We keep hearing from people who make their own wine and juice, and from small growers, that crushing by foot or with a paddle takes all day. I'd like a hand-cranked fruit crusher with a hopper that drops everything straight into their own vat. It's for grapes and soft berries, roughly 10 to 20 mm. Skins must burst, but seeds about 3 mm thick must stay whole or the must turns bitter. One person should get through 300 kg an hour at about 40 turns a minute, with no more than 50 N on the handle. They tip in a 20 L crate at a time, with the hopper rim no more than 500 mm above the vat's. Vats start at 50 L, with rims up to 500 mm across.

One person has to lift it into place, so 16 kg at most. It's sold by mail, in a carton of 850 x 600 x 250 mm inside. It gets hosed down, and whatever touches fruit must meet the EU food-contact rules. When something jams, people lean on the handle with 200 N and nothing may break. Nobody should get a finger into the drive.

Plan on 2,000 a year, in batches before harvest, at about 90 euros factory cost. We have a general metal shop with presses, milling, turning, sheet work, welding and our own coating line. Outside we have regular suppliers for forgings, plastics, castings, rubber, timber, plating, extrusions and catalogue parts.

# The design

**What the brief comes down to**

- 300 kg/h at 40 turns a minute is 125 g a turn.
- I take 6 N·m to crush grapes, an estimate to be tested. The jam load and the arm length together set the strength of the drive.
- The fruit in a full hopper weighs about 180 N.
- The carton is 250 mm high, so the hopper and crank must come off.

**1. Stand on the vat, not on the floor**

Four 0.9 m legs in 30 x 20 x 1.5 tube would add 3.6 m x 1.1 kg/m = 4 kg and break the mass limit. Two rails of that tube lie across the rim instead, 750 mm long, which leaves at least 125 mm beyond a 500 mm vat at each end. Two cross members join them. With machine and fruit at mid-span, each rail carries about 160 N. The screw holes leave a section modulus of about 500 mm³ there: 160 x 500 / 4 / 500 = 40 MPa. The nuts sit inside the tubes, so the undersides stay flat.

**2. Two fluted rollers that never touch**

A blade mill would cut seeds. Plain rollers 68 mm across with a 4 mm gap would meet a 15 mm berry at acos(36 / 41.5) = 30 degrees, which needs friction of 0.57; wet skins won't give that. So each roller has six ridges 13 mm deep, and a ridge of one runs into a hollow of the other. I estimate a half angle of 6 to 8 degrees there, to be tested.

- Centres are 72 mm apart, tip radius is 40.5 and root radius 27.5, so the least gap is 72 - 68 = 4.0 mm. It opens by less than 2 mm between ridges.
- The flutes are 292 mm long and the section is 3,425 mm². A turn passes 2 x (π x 36² - 3,425) x 292 = 0.38 L. At an assumed 0.43 kg/L that is 162 g.
- The rollers are solid glass-filled polyamide of food-contact grade. Welded hollow ones would have seams that trap juice.

**3. Gears that keep ridge opposite hollow**

Two equal gears, module 4 with 18 teeth, give the 72 mm centres and three teeth to a lobe. A mesh that is one tooth out makes the ridges collide, so a wrong assembly shows at once. The crank drives one roller directly: 6 N·m / 0.28 m = 21 N, so no reduction is needed.

A jam gives 200 x 0.28 = 56 N·m, or 1,556 N at the teeth. The root stress is 1,556 / (24 x 4 x 0.308) = 53 MPa. With 1.5 for the notch that is 80 MPa, against 200 for common GJL-200 cast iron; moulded acetal would yield at about 65, so the gears are iron. Each is held by a 6 mm spring pin.

**4. One block for both shafts**

I estimate that a jam spreads the rollers with 2 to 5 kN. With four separate bearings, screw friction would hold the gap: an M6 clamped at 10 kN with friction 0.15 holds 1.5 kN. Instead, one acetal block at each end carries both shafts and closes the force within itself. Its two reamed bores fix the gap and the mesh. With all 5 kN on one block, the bearing pressure is 5,000 / (18 x 19.95) = 14 MPa. Plain bores also save four sealed bearings, which the cost aim favours.

**5. Keep fruit off the shafts**

The shafts are 22 mm hexagon bar in C45, and the hexagon drives the roller without keys. The roller's necks sheathe the shaft to 10.5 mm outside the end walls and end in drained wells in the blocks. An O-ring in each neck keeps wash water off the hexagon. The roller has 3 mm of room between thrust washers for swelling.

**6. A housing that drops over, a hopper that packs flat**

Welded 1.5 mm sheet surrounds the rollers, with walls 3.5 mm from the ridges. Its end walls are slotted from below, so it lowers over the finished roller unit and takes two bolts. The gear guard is welded to it.

That guard ends at the shafts, as it comes down from above, and only its sides reach on to 3 mm above the rail. Alone it would leave the gears' lower half open, which draws fingers in when the crank is turned backward. So a lower guard of 1 mm sheet is welded to the rail's outer face, and the roller unit drops into it. Between the teeth and the vat's rim lie 43 - 40 = 3 mm: 0.5 mm of air under the floor, 1 mm of sheet and 1.5 mm up to the teeth. Ten 4 mm holes drain the floor.

The hopper is four 1 mm panels with hemmed rims. A one-piece hopper would be over 300 mm high and miss the carton. It holds 26 L, so a 20 L crate leaves about 45 mm free at the rim. Stainless sheet would resist chips better; the cost aim decides for mild steel with food-grade powder.

**7. A crank that tightens itself**

The arm is welded to a long nut on an M16 x 1.5 right-hand thread. Crushing turns it clockwise, seen from the crank end, and screws it against a shoulder. Turned hard backward with the rollers held, it comes off for packing. A 56 N·m jam clamps it with 56,000 / (0.18 x 16) = 19 kN, or 132 MPa of tension in the 13.7 mm thread relief.

**How each family is made at 2,000 a year**

- Tubes: sawn square, drilled, MIG welded, powder coated. Open ends drain.
- Sheet: laser cut and folded, with no press tools. One thickness for the housing, one for the hopper and the lower guard.
- Rollers: extruded fluted bar with a hexagon bore, sawn, necks and seal seats turned. This asks for a constant section.
- Blocks: injection moulded, one mould for both ends, then reamed. Cored, with draft.
- Gears: cast, turned, hobbed, drilled, blackened.
- Shafts: turned from bright hexagon bar, drilled, blackened.
- Crank nut: turned from hexagon bar, threaded after welding.
- Bought: screws, lock nuts, spring pins, sleeves, thrust washers, O-rings. The hopper and housing bolts, the corner screws, all lock nuts and the thrust washers are stainless.

**Order of assembly**

1. Weld and coat the frame with the lower guard, the housing with its guard, and the crank.
2. Slide a roller, O-rings and thrust washers on each shaft. Press the steel sleeves into the blocks.
3. Put both shafts into one block, ridge against hollow; add the other block, then the gears and pins.
4. Set this unit on the rails, with the gears in the lower guard, adjust the end play in the 7 mm holes, and screw it down.
5. Lower the housing and bolt it.
6. Pack with the panels flat and the crank off. The buyer screws the four panels together, bolts the hopper in and screws the crank on.

**Check against the brief**

- 300 kg/h: 162 g x 40 x 60 = 389 kg/h by calculation; to be tested with fruit.
- 10 to 20 mm berries drawn in and burst: to be tested.
- Whole seeds: to be tested with soaked rollers. The gap is 4.0 mm nominal. Play in bearings and hexagons can close it to 3.4 mm, turning play takes a little more, and so does swelling. Only 0.4 mm is left over the seed for these, so the swelling has to be worked out; if it takes more, the rollers need lower ridges.
- 50 N on the handle: 21 N estimated; to be tested.
- 20 L crate: met, 26 L.
- Rim height: met, 430 mm against 500.
- Vats to 500 mm: met when centred. The arm passes 46 mm outside the rim. A 50 L vat needs a rim about 400 mm across, because the rails stand 330 mm apart; to be tested, and the smallest rim has to be asked of the brief's author.
- 16 kg: to be checked with the lid and the vat covers on. Without them the machine is about 14.5 kg, which leaves them 1.5 kg.
- Carton: met but for the lid, vat covers and straps, whose room is still to be checked. The unit without hopper and crank is 750 x 490 x 139 mm; the panels nest on top and the crank lies beside the housing.
- Food contact: the powder, the rollers' polyamide, the acetal and the silicone are ordered in food-contact grades; all certificates are still open. The stainless nuts and screws inside the hopper and the nuts' nylon rings need them too.
- Hosing: tubes, wells and the lower guard drain; rust on the blackened shafts and gears is to be tested.
- 200 N jam: missed until the machine is tied down, as it tips first (see below), and the blocks are made stronger. The strength is then to be tested. With 5 kN on one block, even a solid 30 x 15 mm foot alone would see 5,000 / 450 + 5,000 x 15.5 / 1,125 = 80 MPa, past acetal's yield of about 65, and ours is cored: it must get deeper or a steel tie, and the rail's help has to be worked out. The crank's narrow shoulder sees about 360 MPa, so it will bed in; a neck of 19.95 mm instead of 18 must bring that to about 175.
- Fingers: missed in part. The two guards leave no gap over 4 mm at the gears, as drawn. But a hand can reach the rollers through the hopper. A grid fine enough to stop it would stop whole bunches too, so a lid must cover the hopper and block the crank while it is open; how has to be worked out, and 300 kg/h tested with the lid shut after each crate. A hand can also reach the rollers from below, through the open vat beside the frame, where the ridges run up to within 3.5 mm of the housing's walls. Covers over the vat must stop it on all four sides of the frame, as a 500 mm rim also leaves 250 - 180 = 70 mm open outside each rail, and have to be worked out. The model that follows has neither the lid nor these covers yet, nor the remedy for tipping below, nor the stronger blocks and wider crank neck above; all of these hold up its release.
- 90 euros: not costed; all parts, with the lid, covers and straps, must be priced before release. Coated mild steel, plain bearings and the single block mould serve it.

Other trade-offs I accept:

- The frame isn't clamped. Empty, it tips at about 110 N or less pressed down on the grip, so one hand steadies the rim. That won't do for the 200 N of a jam: two straps over the rails' ends must tie machine and vat down to a pallet that reaches out under the grip's whole sweep, as an empty vat would go over with the machine. The straps have to be worked out for that load.
- The crank dips about 255 mm below the vat's rim and needs that room.
- The gears hang over a wide vat and need food-grade oil. It can drip into the must through the lower guard's holes, with rust, so the vat cover there must carry it off.
- The oil holes at the crank end lie under the guard, so the housing must come off to reach them.
- Sixteen nuts stand inside the hopper and need brushing.
- The shafts' bare ends need drying and oiling after the season.

design.py (build123d, millimetres) builds the pieces and their assembly, and ends with product, the parts list, where each made piece names the folder of its shop programs. Its other words: bodies: what moves as one, the first standing still; joins: how the copies of a body hold; joints: a tree, each at 0 in the pose drawn; holds_by: the pair that keeps a setting, or hand, or load; couples: gears, screws, belts and cables; order: each copy with the way it comes from, and how far; show: about six seconds of the product at work; edge: stands at a table's edge; carries: the load of its use; yearly: how many are made in a year; spec: the ratings, loads, sizes and flows of such a product.

FILE: design.py
"""Hand-cranked two-roller fruit crusher with a 25 L hopper."""
from collections import namedtuple
from math import acos, atan, cos, degrees, radians, sin, sqrt, tan

from build123d import *


UP = (Align.CENTER, Align.CENTER, Align.MIN)
DRAFT, CORE_R = 0.6, 1
M5_CLEAR, M6_CLEAR, M6_LOOSE = 5.5, 6.6, 8

# Frame
TUBE_W, TUBE_H, TUBE_WALL, TUBE_R = 30, 20, 1.5, 2
RAIL_L = 750
RAIL_GAP = 300
RAIL_X = (RAIL_GAP + TUBE_W) / 2
BLOCK_HOLE = 7  # lets the blocks be set for the shafts' end play
SOCKET_HOLE = 16  # the nuts sit inside the tubes, so the underside stays flat

# Housing and guard
PLATE, PLATE_R = 1.5, 1.5
HOUSING_L, THROAT, HOUSING_TOP = RAIL_GAP - 1, 160, 139
CROSS_Y = (THROAT + TUBE_W) / 2
WALL_BASE = TUBE_H + PLATE + PLATE_R
HOPPER_BOLT_X, HOPPER_BOLT_Z = 85, 123
SHAFT_SLOT = 35
GUARD_W, GUARD_HALF, GUARD_BOTTOM, GUARD_SHELF, GUARD_R = 62, 83, 45, 84, 3
GUARD_SKIRT = 23  # the guard's sides reach down beside the block to just above the rail
LOWER_D, LOWER_Z, LOWER_TOP, DRAIN = 34, 0.5, 44, 4  # the lower guard's floor lies between the teeth and the vat's rim
HOOD_HALF, HOOD_TOP, HOOD_SLOPE, HOOD_R = 58, 108, 70, 22
HUB_NOTCH = 36

# Hopper
SHEET, SHEET_R = 1, 1
MOUTH_W, MOUTH_D, RIM_Z = 400, 363, 430
KNEE_X, KNEE_Z = HOUSING_L / 2 - PLATE - 0.5, 147
FRONT_LEAN = atan(((MOUTH_D - THROAT) / 2 - SHEET) / (RIM_Z - KNEE_Z))
SIDE_LEAN = atan((MOUTH_W / 2 - KNEE_X) / (RIM_Z - KNEE_Z))
HEM, HEM_R, FRONT_HEM_BACK, SIDE_HEM_BACK = 8, 0.5, 4, 8
TAB, SKIRT = 35, 25  # both reach down into the housing
LAP, LAP_HOLE = 11, 5.5
SCREW_FIRST, SCREW_PITCH, SCREWS = 27, 120, 3

# Gears: three teeth to a lobe, so the rollers are in time in every mesh that will go together
MODULE, TEETH, PRESSURE_ANGLE, BACKLASH = 4, 18, 20, 0.4  # an equal pair
GEAR_X, GEAR_W = 183, 24
HUB_D, HUB_L = 30, 39
PIN_D, PIN_L, PIN_X = 6, 30, 214  # ISO 8752
SHAFT_Y, SHAFT_Z = MODULE * TEETH / 2, 43

# Bearing blocks: one moulding carries both shafts, which fixes the mesh and the roller gap
BLOCK_L, BLOCK_W, FOOT_H, BOSS_R = 148, 30, 15, 19
AXIS_H, BLOCK_BORE = SHAFT_Z - TUBE_H, 20.25  # reamed
BEARINGS = [(-SHAFT_Y, AXIS_H), (SHAFT_Y, AXIS_H)]
WELL_D, WELL_L, WELL_DRAFT = 32, 12, 3  # takes the roller's neck, and drains away from the bearing
BLOCK_BOLT_Y, HEAD_POCKET = 65, 14
BLOCK_BOLTS = [-BLOCK_BOLT_Y, 0, BLOCK_BOLT_Y]
PAD_L, PAD_H, PAD_R = 27, 42.5, 2.5
OILER_D, OILER_X, OILER_H, OIL_HOLE = 14, -2, 46, 5  # the hole, for food-grade oil
BLOCK_WALL = 2.5  # cored from below and from outside, away from the fruit
SLEEVE_D, SLEEVE_BORE, SLEEVE_L, SLEEVE_HOLE = 10, 6.5, 11, 9.9  # steel bears the screw's preload
SEAT_H = SLEEVE_L + 0.2  # the screw squeezes the foot before it meets the sleeve

# Shafts
BORE, JOURNAL, END_PLAY = 20, 19.95, 0.4
THRUST_WASHER = 28, 20.06, 0.5  # DIN 988, between collar and block
HEX, HEX_HALF = 22, 152  # the hexagon drives the roller
COLLAR_D, COLLAR_X = 21.9, RAIL_GAP / 2 + WELL_L - THRUST_WASHER[2] - END_PLAY
GROOVE_D, GROOVE_W, CORD = 21, 4, 3  # for an O-ring 21 x 3, which keeps wash water off the hexagon
TAIL_X, DRIVEN_X = 190, 232
NECK_D, NECK_X, SHOULDER_X, DRIVE_X = 18, 226, 277, 300
THREAD_D, THREAD_PITCH = 16, 1.5
RELIEF_D, RELIEF_W, RELIEF_R = 13.7, 2.8, 0.8  # DIN 76-B
END_CHAMFER = 1

# Rollers: one solid length of fluted bar each, which sheathes the shaft to well outside the end walls
LOBES, TIP_R, ROOT_R, LOBE_R = 6, 40.5, 27.5, 6
FLUTES_HALF = HOUSING_L / 2 - PLATE - 2
ROLLER_NECK_D, ROLLER_HALF = 30, 160  # leaves 3 between the thrust washers for the polyamide to swell
HEX_BORE, SEAL_D, SEAL_L, SEAL_LEAD = HEX + 0.3, 26, 10, 0.5

# Crank
CRANK_R, CRANK_POSE = 280, 40
ARM, ARM_HEEL, ARM_TOE, ARM_HOLE = 20, 22, 18, 16.5
GRIP_D, GRIP_L, GRIP_CHAMFER = 20, 100, 0.5
CRANK_HUB_AF, CRANK_HUB_L = 24, 19

# A flange folds off the edge from start to end (clockwise round the sheet); holes are (along, out, diameter).
Flange = namedtuple("Flange", "start end angle radius leg holes", defaults=[()])
Sheet = namedtuple("Sheet", "thickness face flanges")


def edge_plane(flange):
    return Plane(origin=flange.start, x_dir=Vector(flange.end) - Vector(flange.start), z_dir=(0, 0, 1))


def edge_length(flange):
    return (Vector(flange.end) - Vector(flange.start)).length


def bend_height(flange, thickness):
    return thickness + flange.radius if flange.angle > 0 else -flange.radius


def leg_place(flange, thickness):
    pivot = Pos(0, 0, bend_height(flange, thickness))
    return edge_plane(flange).location * pivot * Rot(flange.angle, 0, 0) * pivot.inverse()


def leg_face(flange):
    with BuildSketch() as leg:
        Rectangle(edge_length(flange), flange.leg, align=Align.MIN)
        fillet(leg.vertices().group_by(Axis.Y)[-1], 2)
        for along, out, diameter in flange.holes:
            with Locations((along, out)):
                Circle(diameter / 2, mode=Mode.SUBTRACT)
    return leg.sketch


def fold(sheet):
    with BuildPart() as folded:
        extrude(sheet.face, sheet.thickness, dir=(0, 0, 1))
        for flange in sheet.flanges:
            edge = edge_plane(flange)
            with BuildSketch(Plane(edge.origin, edge.x_dir, -edge.y_dir)):
                Rectangle(edge_length(flange), sheet.thickness, align=Align.MIN)
            pivot = edge.origin + (0, 0, bend_height(flange, sheet.thickness))
            revolve(axis=Axis(pivot, edge.x_dir * flange.angle), revolution_arc=abs(flange.angle))
            with BuildSketch(Plane(leg_place(flange, sheet.thickness))):
                add(leg_face(flange))
            extrude(amount=sheet.thickness)
    return folded.part


def both_sides(points):
    return points + [(-x, y) for x, y in reversed(points)]


# The hopper panels lie with their outer face on z = 0, x along the knee and y up the slope.
FRONT_PLACE = Plane((0, -THROAT / 2, KNEE_Z), (-1, 0, 0), (0, cos(FRONT_LEAN), sin(FRONT_LEAN))).location
SIDE_PLACE = Plane((KNEE_X, 0, KNEE_Z), (0, -1, 0), (-cos(SIDE_LEAN), 0, sin(SIDE_LEAN))).location


def side_sheet():
    def lap_root(up):
        rise = up * cos(SIDE_LEAN) + (SHEET + SHEET_R) * sin(SIDE_LEAN)
        return THROAT / 2 + rise * tan(FRONT_LEAN) - SHEET_R / cos(FRONT_LEAN), up

    (x0, y0), (x1, y1) = lap_root(2), lap_root((RIM_Z - KNEE_Z) / cos(SIDE_LEAN) - 2 * SHEET)
    skirt = THROAT / 2 - SHEET - 1
    with BuildSketch() as face:
        Polygon(*both_sides([(skirt, -SKIRT), (skirt, y0 - 4), (x0, y0), (x1, y1)]), align=None)
    corner = degrees(acos(sin(FRONT_LEAN) * sin(SIDE_LEAN)))
    length = Vector(x1 - x0, y1 - y0).length
    screws = [SCREW_FIRST + i * SCREW_PITCH for i in range(SCREWS)]
    return Sheet(SHEET, face.sketch, [
        Flange((SIDE_HEM_BACK - x1, y1), (x1 - SIDE_HEM_BACK, y1), 180, HEM_R, HEM),
        Flange((x1, y1), (x0, y0), corner, SHEET_R, LAP, [(length - s, LAP_HOLE, M5_CLEAR) for s in screws]),
        Flange((-x0, y0), (-x1, y1), corner, SHEET_R, LAP, [(s, LAP_HOLE, M5_CLEAR) for s in screws]),
    ])


def corner_screw_places():
    """On the outside of the laps, z pointing out: the front right corner first."""
    return [Rot(0, 0, turn) * SIDE_PLACE * leg_place(lap, SHEET) * Pos(along, out) * Rot(180, 0, 0)
            for turn in (0, 180) for lap in side_sheet().flanges[1:] for along, out, _ in lap.holes]


def front_sheet():
    def edge(up):
        return KNEE_X + up * cos(FRONT_LEAN) * tan(SIDE_LEAN) - SHEET - SHEET_R - 0.3, up

    (x0, y0), (x1, y1) = edge(SHEET_R * tan(FRONT_LEAN / 2)), edge((RIM_Z - KNEE_Z) / cos(FRONT_LEAN) - 2 * SHEET)
    screws = [(FRONT_PLACE.inverse() * place).position for place in corner_screw_places()[:SCREWS]]
    with BuildSketch() as face:
        Polygon(*both_sides([(x0, y0), (x1, y1)]), align=None)
        with Locations(both_sides([(p.X, p.Y) for p in screws])):
            Circle(M5_CLEAR / 2, mode=Mode.SUBTRACT)
    bolts = [(x0 + x, KNEE_Z - y0 - HOPPER_BOLT_Z, M6_CLEAR) for x in (-HOPPER_BOLT_X, HOPPER_BOLT_X)]
    return Sheet(SHEET, face.sketch, [
        Flange((FRONT_HEM_BACK - x1, y1), (x1 - FRONT_HEM_BACK, y1), 180, HEM_R, HEM),
        Flange((x0, y0), (-x0, y0), -degrees(FRONT_LEAN), SHEET_R, TAB, bolts),
    ])


def wall_sheet():
    with BuildSketch() as face:
        Rectangle(HOUSING_L, HOUSING_TOP - WALL_BASE, align=(Align.CENTER, Align.MIN))
        with Locations(both_sides([(HOPPER_BOLT_X, HOPPER_BOLT_Z - WALL_BASE)])):
            Circle(M6_LOOSE / 2, mode=Mode.SUBTRACT)
    root = PLATE + PLATE_R
    foot = Flange((HOUSING_L / 2, 0), (-HOUSING_L / 2, 0), 90, PLATE_R, TUBE_W - root,
                  [(HOUSING_L / 2, TUBE_W / 2 - root, M6_LOOSE)])
    return Sheet(PLATE, face.sketch, [foot])


def end_sheet():
    with BuildSketch() as face:
        with Locations((0, TUBE_H)):
            Rectangle(THROAT, HOUSING_TOP - TUBE_H, align=(Align.CENTER, Align.MIN))
        with Locations(both_sides([(SHAFT_Y, 0)])):
            SlotCenterToCenter(2 * SHAFT_Z, SHAFT_SLOT, rotation=90, mode=Mode.SUBTRACT)
    return Sheet(PLATE, face.sketch, [])


def guard_corners():
    """The right half of the guard's outer face, from the leg up to the hood."""
    hood = HOOD_HALF - (HOOD_TOP - GUARD_SHELF) / tan(radians(HOOD_SLOPE))
    return [(GUARD_HALF, 0), (GUARD_HALF, GUARD_SHELF), (HOOD_HALF, GUARD_SHELF), (hood, HOOD_TOP)]


def guard_outline():
    with BuildSketch() as outline:
        Polygon(*both_sides(guard_corners()), align=None)
        for (x, y), radius in zip(guard_corners()[1:], (GUARD_R + PLATE, GUARD_R, HOOD_R)):
            fillet([outline.vertices().sort_by_distance((side * x, y))[0] for side in (1, -1)], radius)
    return outline.sketch


def cheek_sheet():
    with BuildSketch() as face:
        add(guard_outline())
        split(bisect_by=Plane.ZX.offset(GUARD_BOTTOM))
        with Locations(both_sides([(SHAFT_Y, SHAFT_Z)])):
            Circle(HUB_NOTCH / 2, mode=Mode.SUBTRACT)
    return Sheet(PLATE, face.sketch, [])


def lower_sheet():
    """The lower guard's floor, with x along the rail and y away from it."""
    root = SHEET + SHEET_R
    half, depth, base = GUARD_HALF - root, LOWER_D - root, LOWER_Z + root
    with BuildSketch() as face:
        Rectangle(2 * half, depth, align=(Align.CENTER, Align.MIN))
        with Locations(both_sides([(x, depth / 2) for x in range(8, 80, 16)])):
            Circle(DRAIN / 2, mode=Mode.SUBTRACT)
    notches = [(half - 1 + y, SHAFT_Z - base, HUB_NOTCH) for y in (-SHAFT_Y, SHAFT_Y)]
    side = GUARD_SKIRT - 1 - base
    return Sheet(SHEET, face.sketch, [
        Flange((1 - half, depth), (half - 1, depth), 90, SHEET_R, LOWER_TOP - base, notches),
        Flange((half, depth), (half, 0), 90, SHEET_R, side),
        Flange((-half, 0), (-half, depth), 90, SHEET_R, side),
    ])


def make_side_panel():
    return fold(side_sheet())


def make_front_panel():
    return fold(front_sheet())


def make_housing_wall():
    return fold(wall_sheet())


def make_end_wall():
    return fold(end_sheet())


def make_guard_cheek():
    return fold(cheek_sheet())


def make_lower_guard():
    return fold(lower_sheet())


def make_gear_guard():
    with BuildPart() as guard:
        with BuildSketch() as section:
            add(guard_outline())
            offset(section.face(), -PLATE, mode=Mode.SUBTRACT)
            split(bisect_by=Plane.ZX.offset(GUARD_SKIRT))
        extrude(amount=GUARD_W)
    return guard.part


def box_tube(width, height, start, end):
    with BuildPart() as tube:
        with BuildSketch(Plane.YZ.offset(start)):
            RectangleRounded(width, height, TUBE_R)
            RectangleRounded(width - 2 * TUBE_WALL, height - 2 * TUBE_WALL, TUBE_R - TUBE_WALL, mode=Mode.SUBTRACT)
        extrude(amount=end - start)
    return tube.part


def frame_tube(length, bolts, hole):
    with BuildPart() as tube:
        add(box_tube(TUBE_W, TUBE_H, -length / 2, length / 2))
        with Locations([(x, 0) for x in bolts]):
            Cylinder(hole / 2, TUBE_H, align=UP, mode=Mode.SUBTRACT)
            Cylinder(SOCKET_HOLE / 2, TUBE_H, rotation=(180, 0, 0), align=UP, mode=Mode.SUBTRACT)
    return tube.part


def make_rail():
    return frame_tube(RAIL_L, BLOCK_BOLTS, BLOCK_HOLE)


def make_cross_member():
    return frame_tube(RAIL_GAP, [0], M6_CLEAR)


def make_crank_arm():
    with BuildPart() as arm:
        add(box_tube(ARM, ARM, -ARM_HEEL, CRANK_R + ARM_TOE))
        Cylinder(ARM_HOLE / 2, ARM, rotation=(180, 0, 0), align=UP, mode=Mode.SUBTRACT)  # for the shaft's end
    return arm.part


def make_grip():
    with BuildPart() as grip:
        with BuildSketch():
            Circle(GRIP_D / 2)
            Circle(GRIP_D / 2 - TUBE_WALL, mode=Mode.SUBTRACT)
        extrude(amount=GRIP_L)
        chamfer(grip.edges().group_by(Axis.Z)[-1], GRIP_CHAMFER)
    return grip.part


def make_crank_hub():
    with BuildPart() as hub:
        add(hexagon(CRANK_HUB_AF, CRANK_HUB_L))
        Hole(THREAD_D / 2)
    return hub.part


def plain_end(end):
    """(radius, z) from the end face to the journal."""
    return [(JOURNAL / 2 - END_CHAMFER, end), (JOURNAL / 2, end - END_CHAMFER)]


def crank_end():
    thread, relief, neck = THREAD_D / 2, RELIEF_D / 2, NECK_D / 2
    return [(relief, DRIVE_X), (thread, DRIVE_X - thread + relief), (thread, SHOULDER_X + RELIEF_W),
            (relief, SHOULDER_X + RELIEF_W), (relief, SHOULDER_X), (neck, SHOULDER_X),
            (neck, NECK_X + 2), (JOURNAL / 2, NECK_X)]


def shaft(gear_end):
    collar = [(JOURNAL / 2, COLLAR_X), (COLLAR_D / 2, COLLAR_X), (COLLAR_D / 2, HEX_HALF + GROOVE_W),
              (GROOVE_D / 2, HEX_HALF + GROOVE_W), (GROOVE_D / 2, HEX_HALF)]
    profile = gear_end + collar + [(r, -z) for r, z in reversed(plain_end(TAIL_X) + collar)]
    with BuildPart() as bar:
        with BuildSketch(Plane.XZ) as half:
            Polygon((0, profile[0][1]), *profile, (0, -TAIL_X), align=None)
            if relief := half.vertices().filter_by(lambda v: abs(v.Y - SHOULDER_X) < 2 * RELIEF_W and v.X < RELIEF_D / 2 + RELIEF_R):
                fillet(relief, RELIEF_R)
        revolve(axis=Axis.Z)
        with BuildSketch():
            RegularPolygon(HEX / 2, 6, major_radius=False)
        extrude(amount=HEX_HALF, both=True)
        with Locations(Pos(0, 0, PIN_X) * Plane.YZ.location):
            Cylinder(PIN_D / 2, 2 * JOURNAL, mode=Mode.SUBTRACT)
    return bar.part


def make_drive_shaft():
    return shaft(crank_end())


def make_driven_shaft():
    return shaft(plain_end(DRIVEN_X))


def cores(sketch, depth):
    """What a mould's cores take out: drafted, and rounded everywhere but at the mouth."""
    with BuildPart() as pockets:
        extrude(sketch.faces(), depth, dir=(0, 0, 1), taper=DRAFT)
    return Compound([core.fillet(CORE_R, core.edges().filter_by(lambda e: e.center().Z > 1)) for core in pockets.solids()])


def lobed_outline():
    """Ridges and hollows as tangent arcs, with a hollow on the x axis."""
    half, centre = 180 / LOBES, TIP_R - LOBE_R
    reach = centre * cos(radians(half))
    hollow_r = (centre**2 + ROOT_R**2 - 2 * ROOT_R * reach - LOBE_R**2) / (2 * (LOBE_R - ROOT_R + reach))
    ridge, hollow = Vector(centre, 0).rotate(Axis.Z, half), Vector(ROOT_R + hollow_r, 0)
    meet = ridge + (hollow - ridge).normalized() * LOBE_R
    start, tip = Vector(meet.X, -meet.Y), Vector(TIP_R, 0).rotate(Axis.Z, half)
    with BuildSketch() as outline:
        with BuildLine():
            for i in range(LOBES):
                p = [v.rotate(Axis.Z, 2 * half * i) for v in (start, Vector(ROOT_R, 0), meet, tip, start.rotate(Axis.Z, 2 * half))]
                ThreePointArc(*p[:3])
                ThreePointArc(*p[2:])
        make_face()
    return outline.sketch


def make_roller():
    with BuildPart() as roller:
        extrude(lobed_outline(), FLUTES_HALF, both=True)
        Cylinder(ROLLER_NECK_D / 2, 2 * ROLLER_HALF)
        with BuildSketch():
            RegularPolygon(HEX_BORE / 2, 6, major_radius=False)
        extrude(amount=ROLLER_HALF, both=True, mode=Mode.SUBTRACT)
        with Locations([Rot(turn, 0, 0) * Pos(0, 0, ROLLER_HALF) for turn in (0, 180)]):
            CounterSinkHole(SEAL_D / 2, SEAL_D / 2 + SEAL_LEAD, SEAL_L, counter_sink_angle=90)
    return roller.part


def gear_outline():
    """Involute teeth, with a tooth on the y axis and a gap on the x axis, in line with the pin and the roller's hollow."""
    pitch_r = MODULE * TEETH / 2
    base_r, tip_r, root_r = pitch_r * cos(radians(PRESSURE_ANGLE)), pitch_r + MODULE, pitch_r - 1.25 * MODULE

    def involute(r):
        roll = sqrt(max((r / base_r) ** 2 - 1, 0))
        return degrees(roll - atan(roll))

    def flank(r, side):
        half = 90 / TEETH - degrees(BACKLASH / 4 / pitch_r) + involute(pitch_r) - involute(r)
        return Vector(0, r).rotate(Axis.Z, side * half)

    with BuildSketch() as tooth:
        with BuildLine():
            for side in (1, -1):
                Line(flank(root_r - 1, side), flank(base_r, side))
                ThreePointArc(flank(base_r, side), flank(pitch_r, side), flank(tip_r, side))
            Line(flank(tip_r, 1), flank(tip_r, -1))
            Line(flank(root_r - 1, 1), flank(root_r - 1, -1))
        make_face()
    with BuildSketch() as outline:
        Circle(root_r)
        with PolarLocations(0, TEETH):
            add(tooth.sketch)
        fillet(outline.vertices().filter_by(lambda v: Vector(v).length < root_r + 0.01), 0.3 * MODULE)
    return outline.sketch


def make_gear():
    with BuildPart() as gear:
        extrude(gear_outline(), GEAR_W)
        Cylinder(HUB_D / 2, HUB_L, align=UP)
        Hole(BORE / 2)
        with Locations(Pos(0, 0, PIN_X - GEAR_X) * Plane.YZ.location):
            Cylinder(PIN_D / 2, 2 * HUB_D, mode=Mode.SUBTRACT)
    return gear.part


def block_outline(inset=0, flank=89):
    """Foot, bosses and pad seen along the shafts."""
    boss = BOSS_R - inset
    with BuildSketch() as outline:
        Trapezoid(BLOCK_L - 2 * inset, FOOT_H - inset, flank, align=UP[1:])
        with Locations(both_sides([(SHAFT_Y, 0)])):
            Trapezoid(2 * (boss + AXIS_H / tan(radians(flank))), AXIS_H, flank, align=UP[1:])
            with Locations((0, AXIS_H)):
                Circle(boss)
        with Locations((SHAFT_Y, 0)):
            Trapezoid(PAD_L - 2 * inset, PAD_H - inset, flank, align=UP[1:])
    return outline.sketch


def pins(plane, places, diameter, length, draft=DRAFT):
    """Round cores that widen away from the plane."""
    with BuildPart() as solid:
        with BuildSketch(plane):
            with Locations(places):
                Circle(diameter / 2)
        extrude(amount=length, taper=-draft)
    return solid.part


def block_cores(stock, draft):
    """The wells, which open toward +x and hollow the pad, and the bearings behind them."""
    floor = Plane.YZ.offset(BLOCK_W / 2 - WELL_L)
    with BuildPart() as wells:
        add(pins(floor, BEARINGS, WELL_D, WELL_L, WELL_DRAFT))
        with BuildSketch(floor):
            with Locations(BEARINGS[1]):
                RectangleRounded(PAD_L - 2 * BLOCK_WALL - 1, PAD_H - AXIS_H - BLOCK_WALL, CORE_R, align=UP[1:])
        extrude(amount=WELL_L, taper=-DRAFT)
    return wells.part, pins(floor, BEARINGS, BLOCK_BORE - stock, WELL_L - BLOCK_W, draft)

def bearing_block(stock, draft):
    """Stock and draft are what the mould leaves in the bearings and in the sleeves' seats."""
    feet, oilers = [(0, y) for y in BLOCK_BOLTS], [(OILER_X, y) for y, _ in BEARINGS]
    outside, axis_level = Plane.YZ.offset(-BLOCK_W / 2), Plane.XY.offset(AXIS_H)
    with BuildSketch() as foot_pockets:
        Rectangle(BLOCK_W - 2 * BLOCK_WALL, BLOCK_L - 2 * BLOCK_WALL)
        Rectangle(BLOCK_WALL, BLOCK_L, mode=Mode.SUBTRACT)
        with Locations([(0, y) for y, _ in BEARINGS]):
            Rectangle(BLOCK_W, BLOCK_WALL, mode=Mode.SUBTRACT)
        with Locations(feet):
            Circle(SLEEVE_D / 2 + BLOCK_WALL, mode=Mode.SUBTRACT)
    with BuildSketch() as boss_pockets:
        add(block_outline(BLOCK_WALL, flank=90))
        split(bisect_by=Plane.ZX.offset(FOOT_H))
        with Locations(BEARINGS):
            Circle(BLOCK_BORE / 2 + BLOCK_WALL, mode=Mode.SUBTRACT)
            Rectangle(BLOCK_WALL, 2 * PAD_H, mode=Mode.SUBTRACT)
            Rectangle(2 * BOSS_R, BLOCK_WALL, mode=Mode.SUBTRACT)
    with BuildPart() as block:
        with BuildSketch(Plane.YZ) as outline:
            add(block_outline())
            for height, radius in ((FOOT_H, 1.5), (PAD_H, PAD_R)):
                fillet(outline.vertices().filter_by(lambda v: round(v.Y, 1) == height), radius)
        extrude(amount=BLOCK_W / 2, both=True)
        add(cores(foot_pockets, FOOT_H - BLOCK_WALL), mode=Mode.SUBTRACT)
        add(outside * cores(boss_pockets, BLOCK_W - WELL_L - BLOCK_WALL), mode=Mode.SUBTRACT)
        # Walls round the bearings, wells, screw heads and oil holes
        add(pins(outside, BEARINGS, BLOCK_BORE + 2 * BLOCK_WALL, BLOCK_W, 0))
        add(pins(outside.offset(BLOCK_W), BEARINGS, WELL_D + 2 * BLOCK_WALL, -WELL_L - BLOCK_WALL, 0))
        add(pins(Plane.XY.offset(SEAT_H - BLOCK_WALL), feet, HEAD_POCKET + 3, FOOT_H - SEAT_H + 1))
        with BuildSketch(axis_level):
            with Locations([(0, y) for y, _ in BEARINGS]):
                SlotCenterToCenter(-2 * OILER_X, OIL_HOLE + 4)
        extrude(amount=BOSS_R - 1)
        add(pins(Plane.XY.offset(OILER_H), oilers, OILER_D, AXIS_H + BOSS_R - BLOCK_WALL - OILER_H))
        for hole in (pins(axis_level, oilers, OIL_HOLE, OILER_H), pins(Plane.XY, feet, SLEEVE_HOLE - stock, SEAT_H, draft),
                     pins(Plane.XY.offset(SEAT_H), feet, HEAD_POCKET, FOOT_H), *block_cores(stock, draft)):
            add(hole, mode=Mode.SUBTRACT)
    return block.part


def make_bearing_block():
    return bearing_block(stock=0, draft=0)


def hexagon(across, height):
    with BuildPart() as head:
        with BuildSketch():
            RegularPolygon(across / 2, 6, major_radius=False)
        extrude(amount=height)
        Cone(across / 2 - 0.5 + height * sqrt(3), across / 2 - 0.5, height, align=UP, mode=Mode.INTERSECT)
    return head.part

def ring(outside, bore, height):
    with BuildPart() as part:
        Cylinder(outside / 2, height, align=UP)
        Hole(bore / 2)
    return part.part


def bolt(thread, length, head):
    with BuildPart() as part:
        add(head)
        Cylinder(thread / 2, length, rotation=(180, 0, 0), align=UP)
        chamfer(part.edges().sort_by(Axis.Z)[0], 0.6)
    return part.part


def make_corner_screw():  # ISO 7045 M5 x 10
    with BuildPart() as head:
        Cylinder(4.75, 3.7, align=UP)
        fillet(head.edges().sort_by(Axis.Z)[-1], 2.1)
        with Locations((0, 0, 3.7)):
            Box(4.8, 1, 4, mode=Mode.SUBTRACT)
            Box(1, 4.8, 4, mode=Mode.SUBTRACT)
    return bolt(5, 10, head.part)


def make_flange_bolt():  # DIN 6921 M6 x 12
    with BuildPart() as head:
        add(hexagon(10, 6.6))
        Cylinder(7.1, 1.1, align=UP)
        with Locations((0, 0, 1.1)):
            Cone(7.1, 5, 0.9, align=UP)
    return bolt(6, 12, head.part)


def make_block_screw():  # ISO 7380-2 M6 x 25; the flange holds the foot down
    with BuildPart() as head:
        Cylinder(5, 3.3, align=UP)
        fillet(head.edges().sort_by(Axis.Z)[-1], 2)
        Cylinder(6.8, 1.2, align=UP)
        with BuildSketch(Plane.XY.offset(3.3)):
            RegularPolygon(2, 6, major_radius=False)
        extrude(amount=-2.1, mode=Mode.SUBTRACT)
    return bolt(6, 25, head.part)


def nylon_nut(thread, across, height, collar):  # ISO 7040
    with BuildPart() as part:
        add(hexagon(across, height))
        Cylinder(0.45 * across, collar, align=UP)
        Hole(thread / 2)
    return part.part


def make_o_ring():
    return Torus((GROOVE_D + CORD) / 2, CORD / 2)


def spring_pin(diameter, length):
    wall = diameter / 5
    with BuildPart() as pin:
        with Locations((0, 0, -length / 2)):
            Cylinder(diameter / 2, length)
            chamfer(pin.edges().filter_by(GeomType.CIRCLE), wall, wall / 2)
            Cylinder(diameter / 2 - wall, length, mode=Mode.SUBTRACT)
        with Locations((0, -diameter / 2, -length / 2)):
            Box(0.12 * diameter, diameter, length, mode=Mode.SUBTRACT)
    return pin.part


if __name__ == "__main__":
    rail, cross, wall, end_wall = make_rail(), make_cross_member(), make_housing_wall(), make_end_wall()
    front_panel, side_panel, roller, gear = make_front_panel(), make_side_panel(), make_roller(), make_gear()
    block, sleeve = make_bearing_block(), ring(SLEEVE_D, SLEEVE_BORE, SLEEVE_L)
    o_ring, washer, gear_pin = make_o_ring(), ring(*THRUST_WASHER), spring_pin(PIN_D, PIN_L)
    block_screw, flange_bolt, lock_nut = make_block_screw(), make_flange_bolt(), nylon_nut(6, 10, 5.2, 7)
    corner_screw, corner_nut = make_corner_screw(), nylon_nut(5, 8, 4.7, 6.2)

    both_ways, flip = [Rot(0, 0, 0), Rot(0, 0, 180)], Rot(180, 0, 0)
    across = Plane.YZ.location
    rear, front = (Pos(0, side * SHAFT_Y, SHAFT_Z) * Rot(0, -90, 0) * Rot(0, 0, side * CRANK_POSE) for side in (1, -1))
    timed = [rear, front * Rot(0, 0, 90)]  # a quarter turn sets ridge against hollow, and tooth against gap
    ends = [axis * way for axis in timed for way in (Rot(), flip)]
    crank = rear * Pos(0, 0, SHOULDER_X + CRANK_HUB_L)
    block_bolts = [Pos(x, y, TUBE_H) for x in (-RAIL_X, RAIL_X) for y in BLOCK_BOLTS]
    foot_bolts = [Pos(0, y, TUBE_H) for y in (-CROSS_Y, CROSS_Y)]
    hopper_bolts = [turn * Pos(x, -THROAT / 2, HOPPER_BOLT_Z) * Rot(90, 0, 0) for turn in both_ways for x in (-HOPPER_BOLT_X, HOPPER_BOLT_X)]
    corner_screws = corner_screw_places()

    assembly = Compound(children=[
        *[Pos(x, 0, TUBE_H / 2) * Rot(0, 0, 90) * rail for x in (-RAIL_X, RAIL_X)],  # Rail
        *[Pos(0, y, TUBE_H / 2) * cross for y in (-CROSS_Y, CROSS_Y)],  # Cross member
        *[turn * Pos(0, -THROAT / 2, WALL_BASE) * Rot(90, 0, 0) * wall for turn in both_ways],  # Housing wall
        *[turn * Pos(-HOUSING_L / 2, 0, 0) * across * end_wall for turn in both_ways],  # End wall
        Pos(-HOUSING_L / 2 - GUARD_W, 0, 0) * across * make_gear_guard(),  # Gear guard-1
        Pos(-HOUSING_L / 2 - GUARD_W - PLATE, 0, 0) * across * make_guard_cheek(),  # Guard cheek-1
        Pos(-RAIL_X - TUBE_W / 2, 0, LOWER_Z) * Rot(0, 0, 90) * make_lower_guard(),  # Lower guard-1
        *[turn * FRONT_PLACE * front_panel for turn in both_ways],  # Front panel
        *[turn * SIDE_PLACE * side_panel for turn in both_ways],  # Side panel
        *[turn * Pos(-RAIL_X, 0, TUBE_H) * block for turn in both_ways],  # Bearing block
        timed[0] * make_drive_shaft(),  # Drive shaft-1
        timed[1] * make_driven_shaft(),  # Driven shaft-1
        *[axis * roller for axis in timed],  # Roller
        *[end * Pos(0, 0, HEX_HALF + GROOVE_W / 2) * o_ring for end in ends],  # O-ring
        *[end * Pos(0, 0, COLLAR_X) * washer for end in ends],  # Thrust washer
        *[axis * Pos(0, 0, GEAR_X) * gear for axis in timed],  # Gear
        *[axis * Pos(PIN_L / 2, 0, PIN_X) * Rot(0, 90, 0) * gear_pin for axis in timed],  # Gear pin
        crank * Rot(180, 0, 90) * make_crank_hub(),  # Crank hub-1
        crank * Pos(0, 0, ARM / 2) * make_crank_arm(),  # Crank arm-1
        crank * Pos(CRANK_R, 0, ARM) * make_grip(),  # Grip-1
        *[place * sleeve for place in block_bolts],  # Bolt sleeve
        *[place * Pos(0, 0, SEAT_H) * block_screw for place in block_bolts],  # Block screw
        *[place * Pos(0, 0, PLATE) * flange_bolt for place in foot_bolts + hopper_bolts],  # Flange bolt
        *[place * Pos(0, 0, -TUBE_WALL) * flip * lock_nut for place in block_bolts + foot_bolts],  # Lock nut
        *[place * Pos(0, 0, -SHEET) * flip * lock_nut for place in hopper_bolts],  # Lock nut
        *[place * corner_screw for place in corner_screws],  # Corner screw
        *[place * Pos(0, 0, -2 * SHEET) * Rot(180, 0, 30) * corner_nut for place in corner_screws],  # Corner nut
    ])


def copies(name, first, last):
    return [f"{name}-{i}" for i in range(first, last + 1)]


def made(name, material, finish):
    return {name: {"folder": name.lower().replace(" ", "_"), "material": material, "finish": finish}}


def put(names, way, travel):
    return {"put": names, "from": list(way), "travel": travel}


def posed(angle):
    return 0, sin(radians(angle)), cos(radians(angle))


def roller_group(n, shaft_name):
    """The roller slides on; an O-ring and a washer follow at each end."""
    ends = [put([f"{name}-{2 * n - 1 + end}"], way, 170) for end, way in enumerate((LEFT, RIGHT)) for name in ("O-ring", "Thrust washer")]
    return {"group": f"roller {n}", "steps": [{"put": [shaft_name]}, put([f"Roller-{n}"], RIGHT, 380), *ends]}


def block_group(n):
    return {"group": f"block {n}", "steps": [{"put": [f"Bearing block-{n}"]}, put(copies("Bolt sleeve", 3 * n - 2, 3 * n), ABOVE, 50)]}


def corner_steps():
    outward = [Plane(place).z_dir for place in corner_screw_places()]
    return [put(copies(name, i + 1, i + SCREWS), outward[i] * way, 20)
            for i in range(0, len(outward), SCREWS) for name, way in (("Corner screw", 1), ("Corner nut", -1))]


LEFT, RIGHT, FRONT, REAR, ABOVE, BELOW = (-1, 0, 0), (1, 0, 0), (0, -1, 0), (0, 1, 0), (0, 0, 1), (0, 0, -1)
RED, BLACK = "#e5303a paint", "#242426 plastic"  # the powder, polyamide, acetal and silicone are food-contact grades

product = {
    "name": "Hand-cranked fruit crusher, 25 L",
    "yearly": 2000,
    "pieces": {
        **made("Rail", "mild steel S235", RED),
        **made("Cross member", "mild steel S235", RED),
        **made("Housing wall", "steel DC01", RED),
        **made("End wall", "steel DC01", RED),
        **made("Gear guard", "steel DC01", RED),
        **made("Guard cheek", "steel DC01", RED),
        **made("Lower guard", "steel DC01", RED),
        **made("Front panel", "steel DC01", RED),
        **made("Side panel", "steel DC01", RED),
        **made("Crank arm", "mild steel S235", RED),
        **made("Crank hub", "structural steel S355", RED),
        **made("Grip", "mild steel S235", RED),
        **made("Drive shaft", "steel C45", "blackened steel"),
        **made("Driven shaft", "steel C45", "blackened steel"),
        **made("Roller", "PA6-GF30", "#ece8dc plastic"),  # extruded solid, as rod stock is; the fibres run lengthwise and hold the swelling down
        **made("Gear", "cast iron", "blackened steel"),
        **made("Bearing block", "acetal (POM)", BLACK),
        "O-ring": {"bought": "ORING 21x3", "material": "silicone", "finish": "white rubber"},
        "Thrust washer": {"bought": "shim ring 20 x 28 x 0.5, stainless, DIN 988", "material": "stainless steel 304", "finish": "stainless steel", "grams": 1.2},
        "Gear pin": {"bought": "slotted spring pin ISO 8752 6 x 30, heavy duty, 26.04 kN", "material": "spring steel", "finish": "oiled spring steel", "grams": 3.9},
        "Bolt sleeve": {"bought": "split compression limiter M6, 10 x 6.5 x 11, zinc plated", "material": "spring steel", "finish": "zinc steel", "grams": 3.9},
        "Block screw": {"bought": "button flange screw M6 x 25, class 10.9, zinc plated, ISO 7380-2", "material": "steel, class 10.9", "finish": "zinc steel", "grams": 6.5,
                        "threads": [{"male": True, "d": 6, "pitch": 1, "from": [0, 0, -1], "to": [0, 0, -25]}]},
        "Flange bolt": {"bought": "hex flange bolt M6 x 12, stainless A2-70, DIN 6921", "material": "stainless steel 304", "finish": "stainless steel", "grams": 7.5,
                        "threads": [{"male": True, "d": 6, "pitch": 1, "from": [0, 0, -2], "to": [0, 0, -12]}]},
        "Lock nut": {"bought": "ISO7040 M6", "material": "stainless steel 304", "finish": "stainless steel"},
        "Corner screw": {"bought": "ISO7045 M5x10", "material": "stainless steel 304", "finish": "stainless steel"},
        "Corner nut": {"bought": "ISO7040 M5", "material": "stainless steel 304", "finish": "stainless steel"},
    },
    "bodies": {
        "frame": ["Rail-1"],
        "rear roller": ["Drive shaft-1", "Roller-1", *copies("O-ring", 1, 2), *copies("Thrust washer", 1, 2),
                        "Gear-1", "Gear pin-1", "Crank hub-1", "Crank arm-1", "Grip-1"],
        "front roller": ["Driven shaft-1", "Roller-2", *copies("O-ring", 3, 4), *copies("Thrust washer", 3, 4), "Gear-2", "Gear pin-2"],
    },
    "joins": [  # MIG welds, in stitches on the sheet
        *[[r, c, "weld"] for r in copies("Rail", 1, 2) for c in copies("Cross member", 1, 2)],
        ["Lower guard-1", "Rail-1", "weld"],
        *[[w, e, "weld"] for w in copies("Housing wall", 1, 2) for e in copies("End wall", 1, 2)],
        *[["Gear guard-1", other, "weld"] for other in ("End wall-1", *copies("Housing wall", 1, 2), "Guard cheek-1")],
        ["Crank hub-1", "Crank arm-1", "weld"], ["Grip-1", "Crank arm-1", "weld"],
        ["Gear pin-1", "Drive shaft-1", "press"], ["Gear pin-2", "Driven shaft-1", "press"],
        ["Gear pin-1", "Gear-1", "press"], ["Gear pin-2", "Gear-2", "press"],
        *[[sleeve, f"Bearing block-{i // 3 + 1}", "press"] for i, sleeve in enumerate(copies("Bolt sleeve", 1, 6))],
    ],
    "joints": [
        {"name": "crank", "type": "hinge", "on": "frame", "moves": "rear roller", "at": [0, SHAFT_Y, SHAFT_Z], "axis": RIGHT, "holds_by": "hand"},
        {"name": "roller", "type": "hinge", "on": "frame", "moves": "front roller", "at": [0, -SHAFT_Y, SHAFT_Z], "axis": RIGHT},
    ],
    "couples": [{"follows": "roller", "drive": "crank", "ratio": -1, "between": ["Gear-2", "Gear-1"]}],
    "order": [
        {"put": ["Rail-1"]}, put(copies("Cross member", 1, 2), RIGHT, 30), put(["Rail-2"], RIGHT, 30),
        put(["Lower guard-1"], LEFT, 30),
        roller_group(1, "Drive shaft-1"), roller_group(2, "Driven shaft-1"), block_group(1), block_group(2),
        {"group": "rollers", "steps": [
            {"put": ["@block 2"]}, put(["@roller 1"], LEFT, 60), put(["@roller 2"], LEFT, 520), put(["@block 1"], LEFT, 170),
            put(["Gear-1"], LEFT, 130), put(["Gear pin-1"], posed(CRANK_POSE), 50),
            put(["Gear-2"], LEFT, 130), put(["Gear pin-2"], posed(270 - CRANK_POSE), 50)]},
        put(["@rollers"], ABOVE, 80),
        put(copies("Block screw", 1, 6), ABOVE, 60), put(copies("Lock nut", 1, 6), BELOW, 30),
        {"group": "housing", "steps": [
            {"put": ["Housing wall-1"]}, put(copies("End wall", 1, 2), REAR, 30), put(["Housing wall-2"], REAR, 30),
            put(["Gear guard-1"], LEFT, 30), put(["Guard cheek-1"], LEFT, 30)]},
        put(["@housing"], ABOVE, 100),
        put(copies("Flange bolt", 1, 2), ABOVE, 30), put(copies("Lock nut", 7, 8), BELOW, 30),
        {"group": "hopper", "steps": [
            {"put": ["Front panel-1"]}, put(["Side panel-1"], RIGHT, 30), put(["Side panel-2"], LEFT, 30),
            put(["Front panel-2"], ABOVE, 330), *corner_steps()]},
        put(["@hopper"], ABOVE, 60),
        put(copies("Flange bolt", 3, 4), FRONT, 20), put(copies("Lock nut", 9, 10), REAR, 20),
        put(copies("Flange bolt", 5, 6), REAR, 20), put(copies("Lock nut", 11, 12), FRONT, 20),
        {"group": "crank", "steps": [{"put": ["Crank arm-1"]}, put(["Crank hub-1"], RIGHT, 20), put(["Grip-1"], LEFT, 20)]},
        put(["@crank"], LEFT, 40),
    ],
    "show": [{"move": {"crank": 1440}, "seconds": 6, "steady": True}],
    "edge": [-1, 0, 240],
    "carries": [{"on": copies("Roller", 1, 2), "newtons": 180}],  # a full hopper: 26 L at 0.7 kg/L
    "spec": {
        "use": "wet, food",
        "size": [600, None, 430],
        "work": [{"drive": "crank", "by": "arm", "out": "roller", "travel": 360, "newtons": 6000}],  # N mm to crush grapes
        "loads": [{"joint": "crank", "newtons": 200}],  # on the grip, with the rollers jammed
    },
}
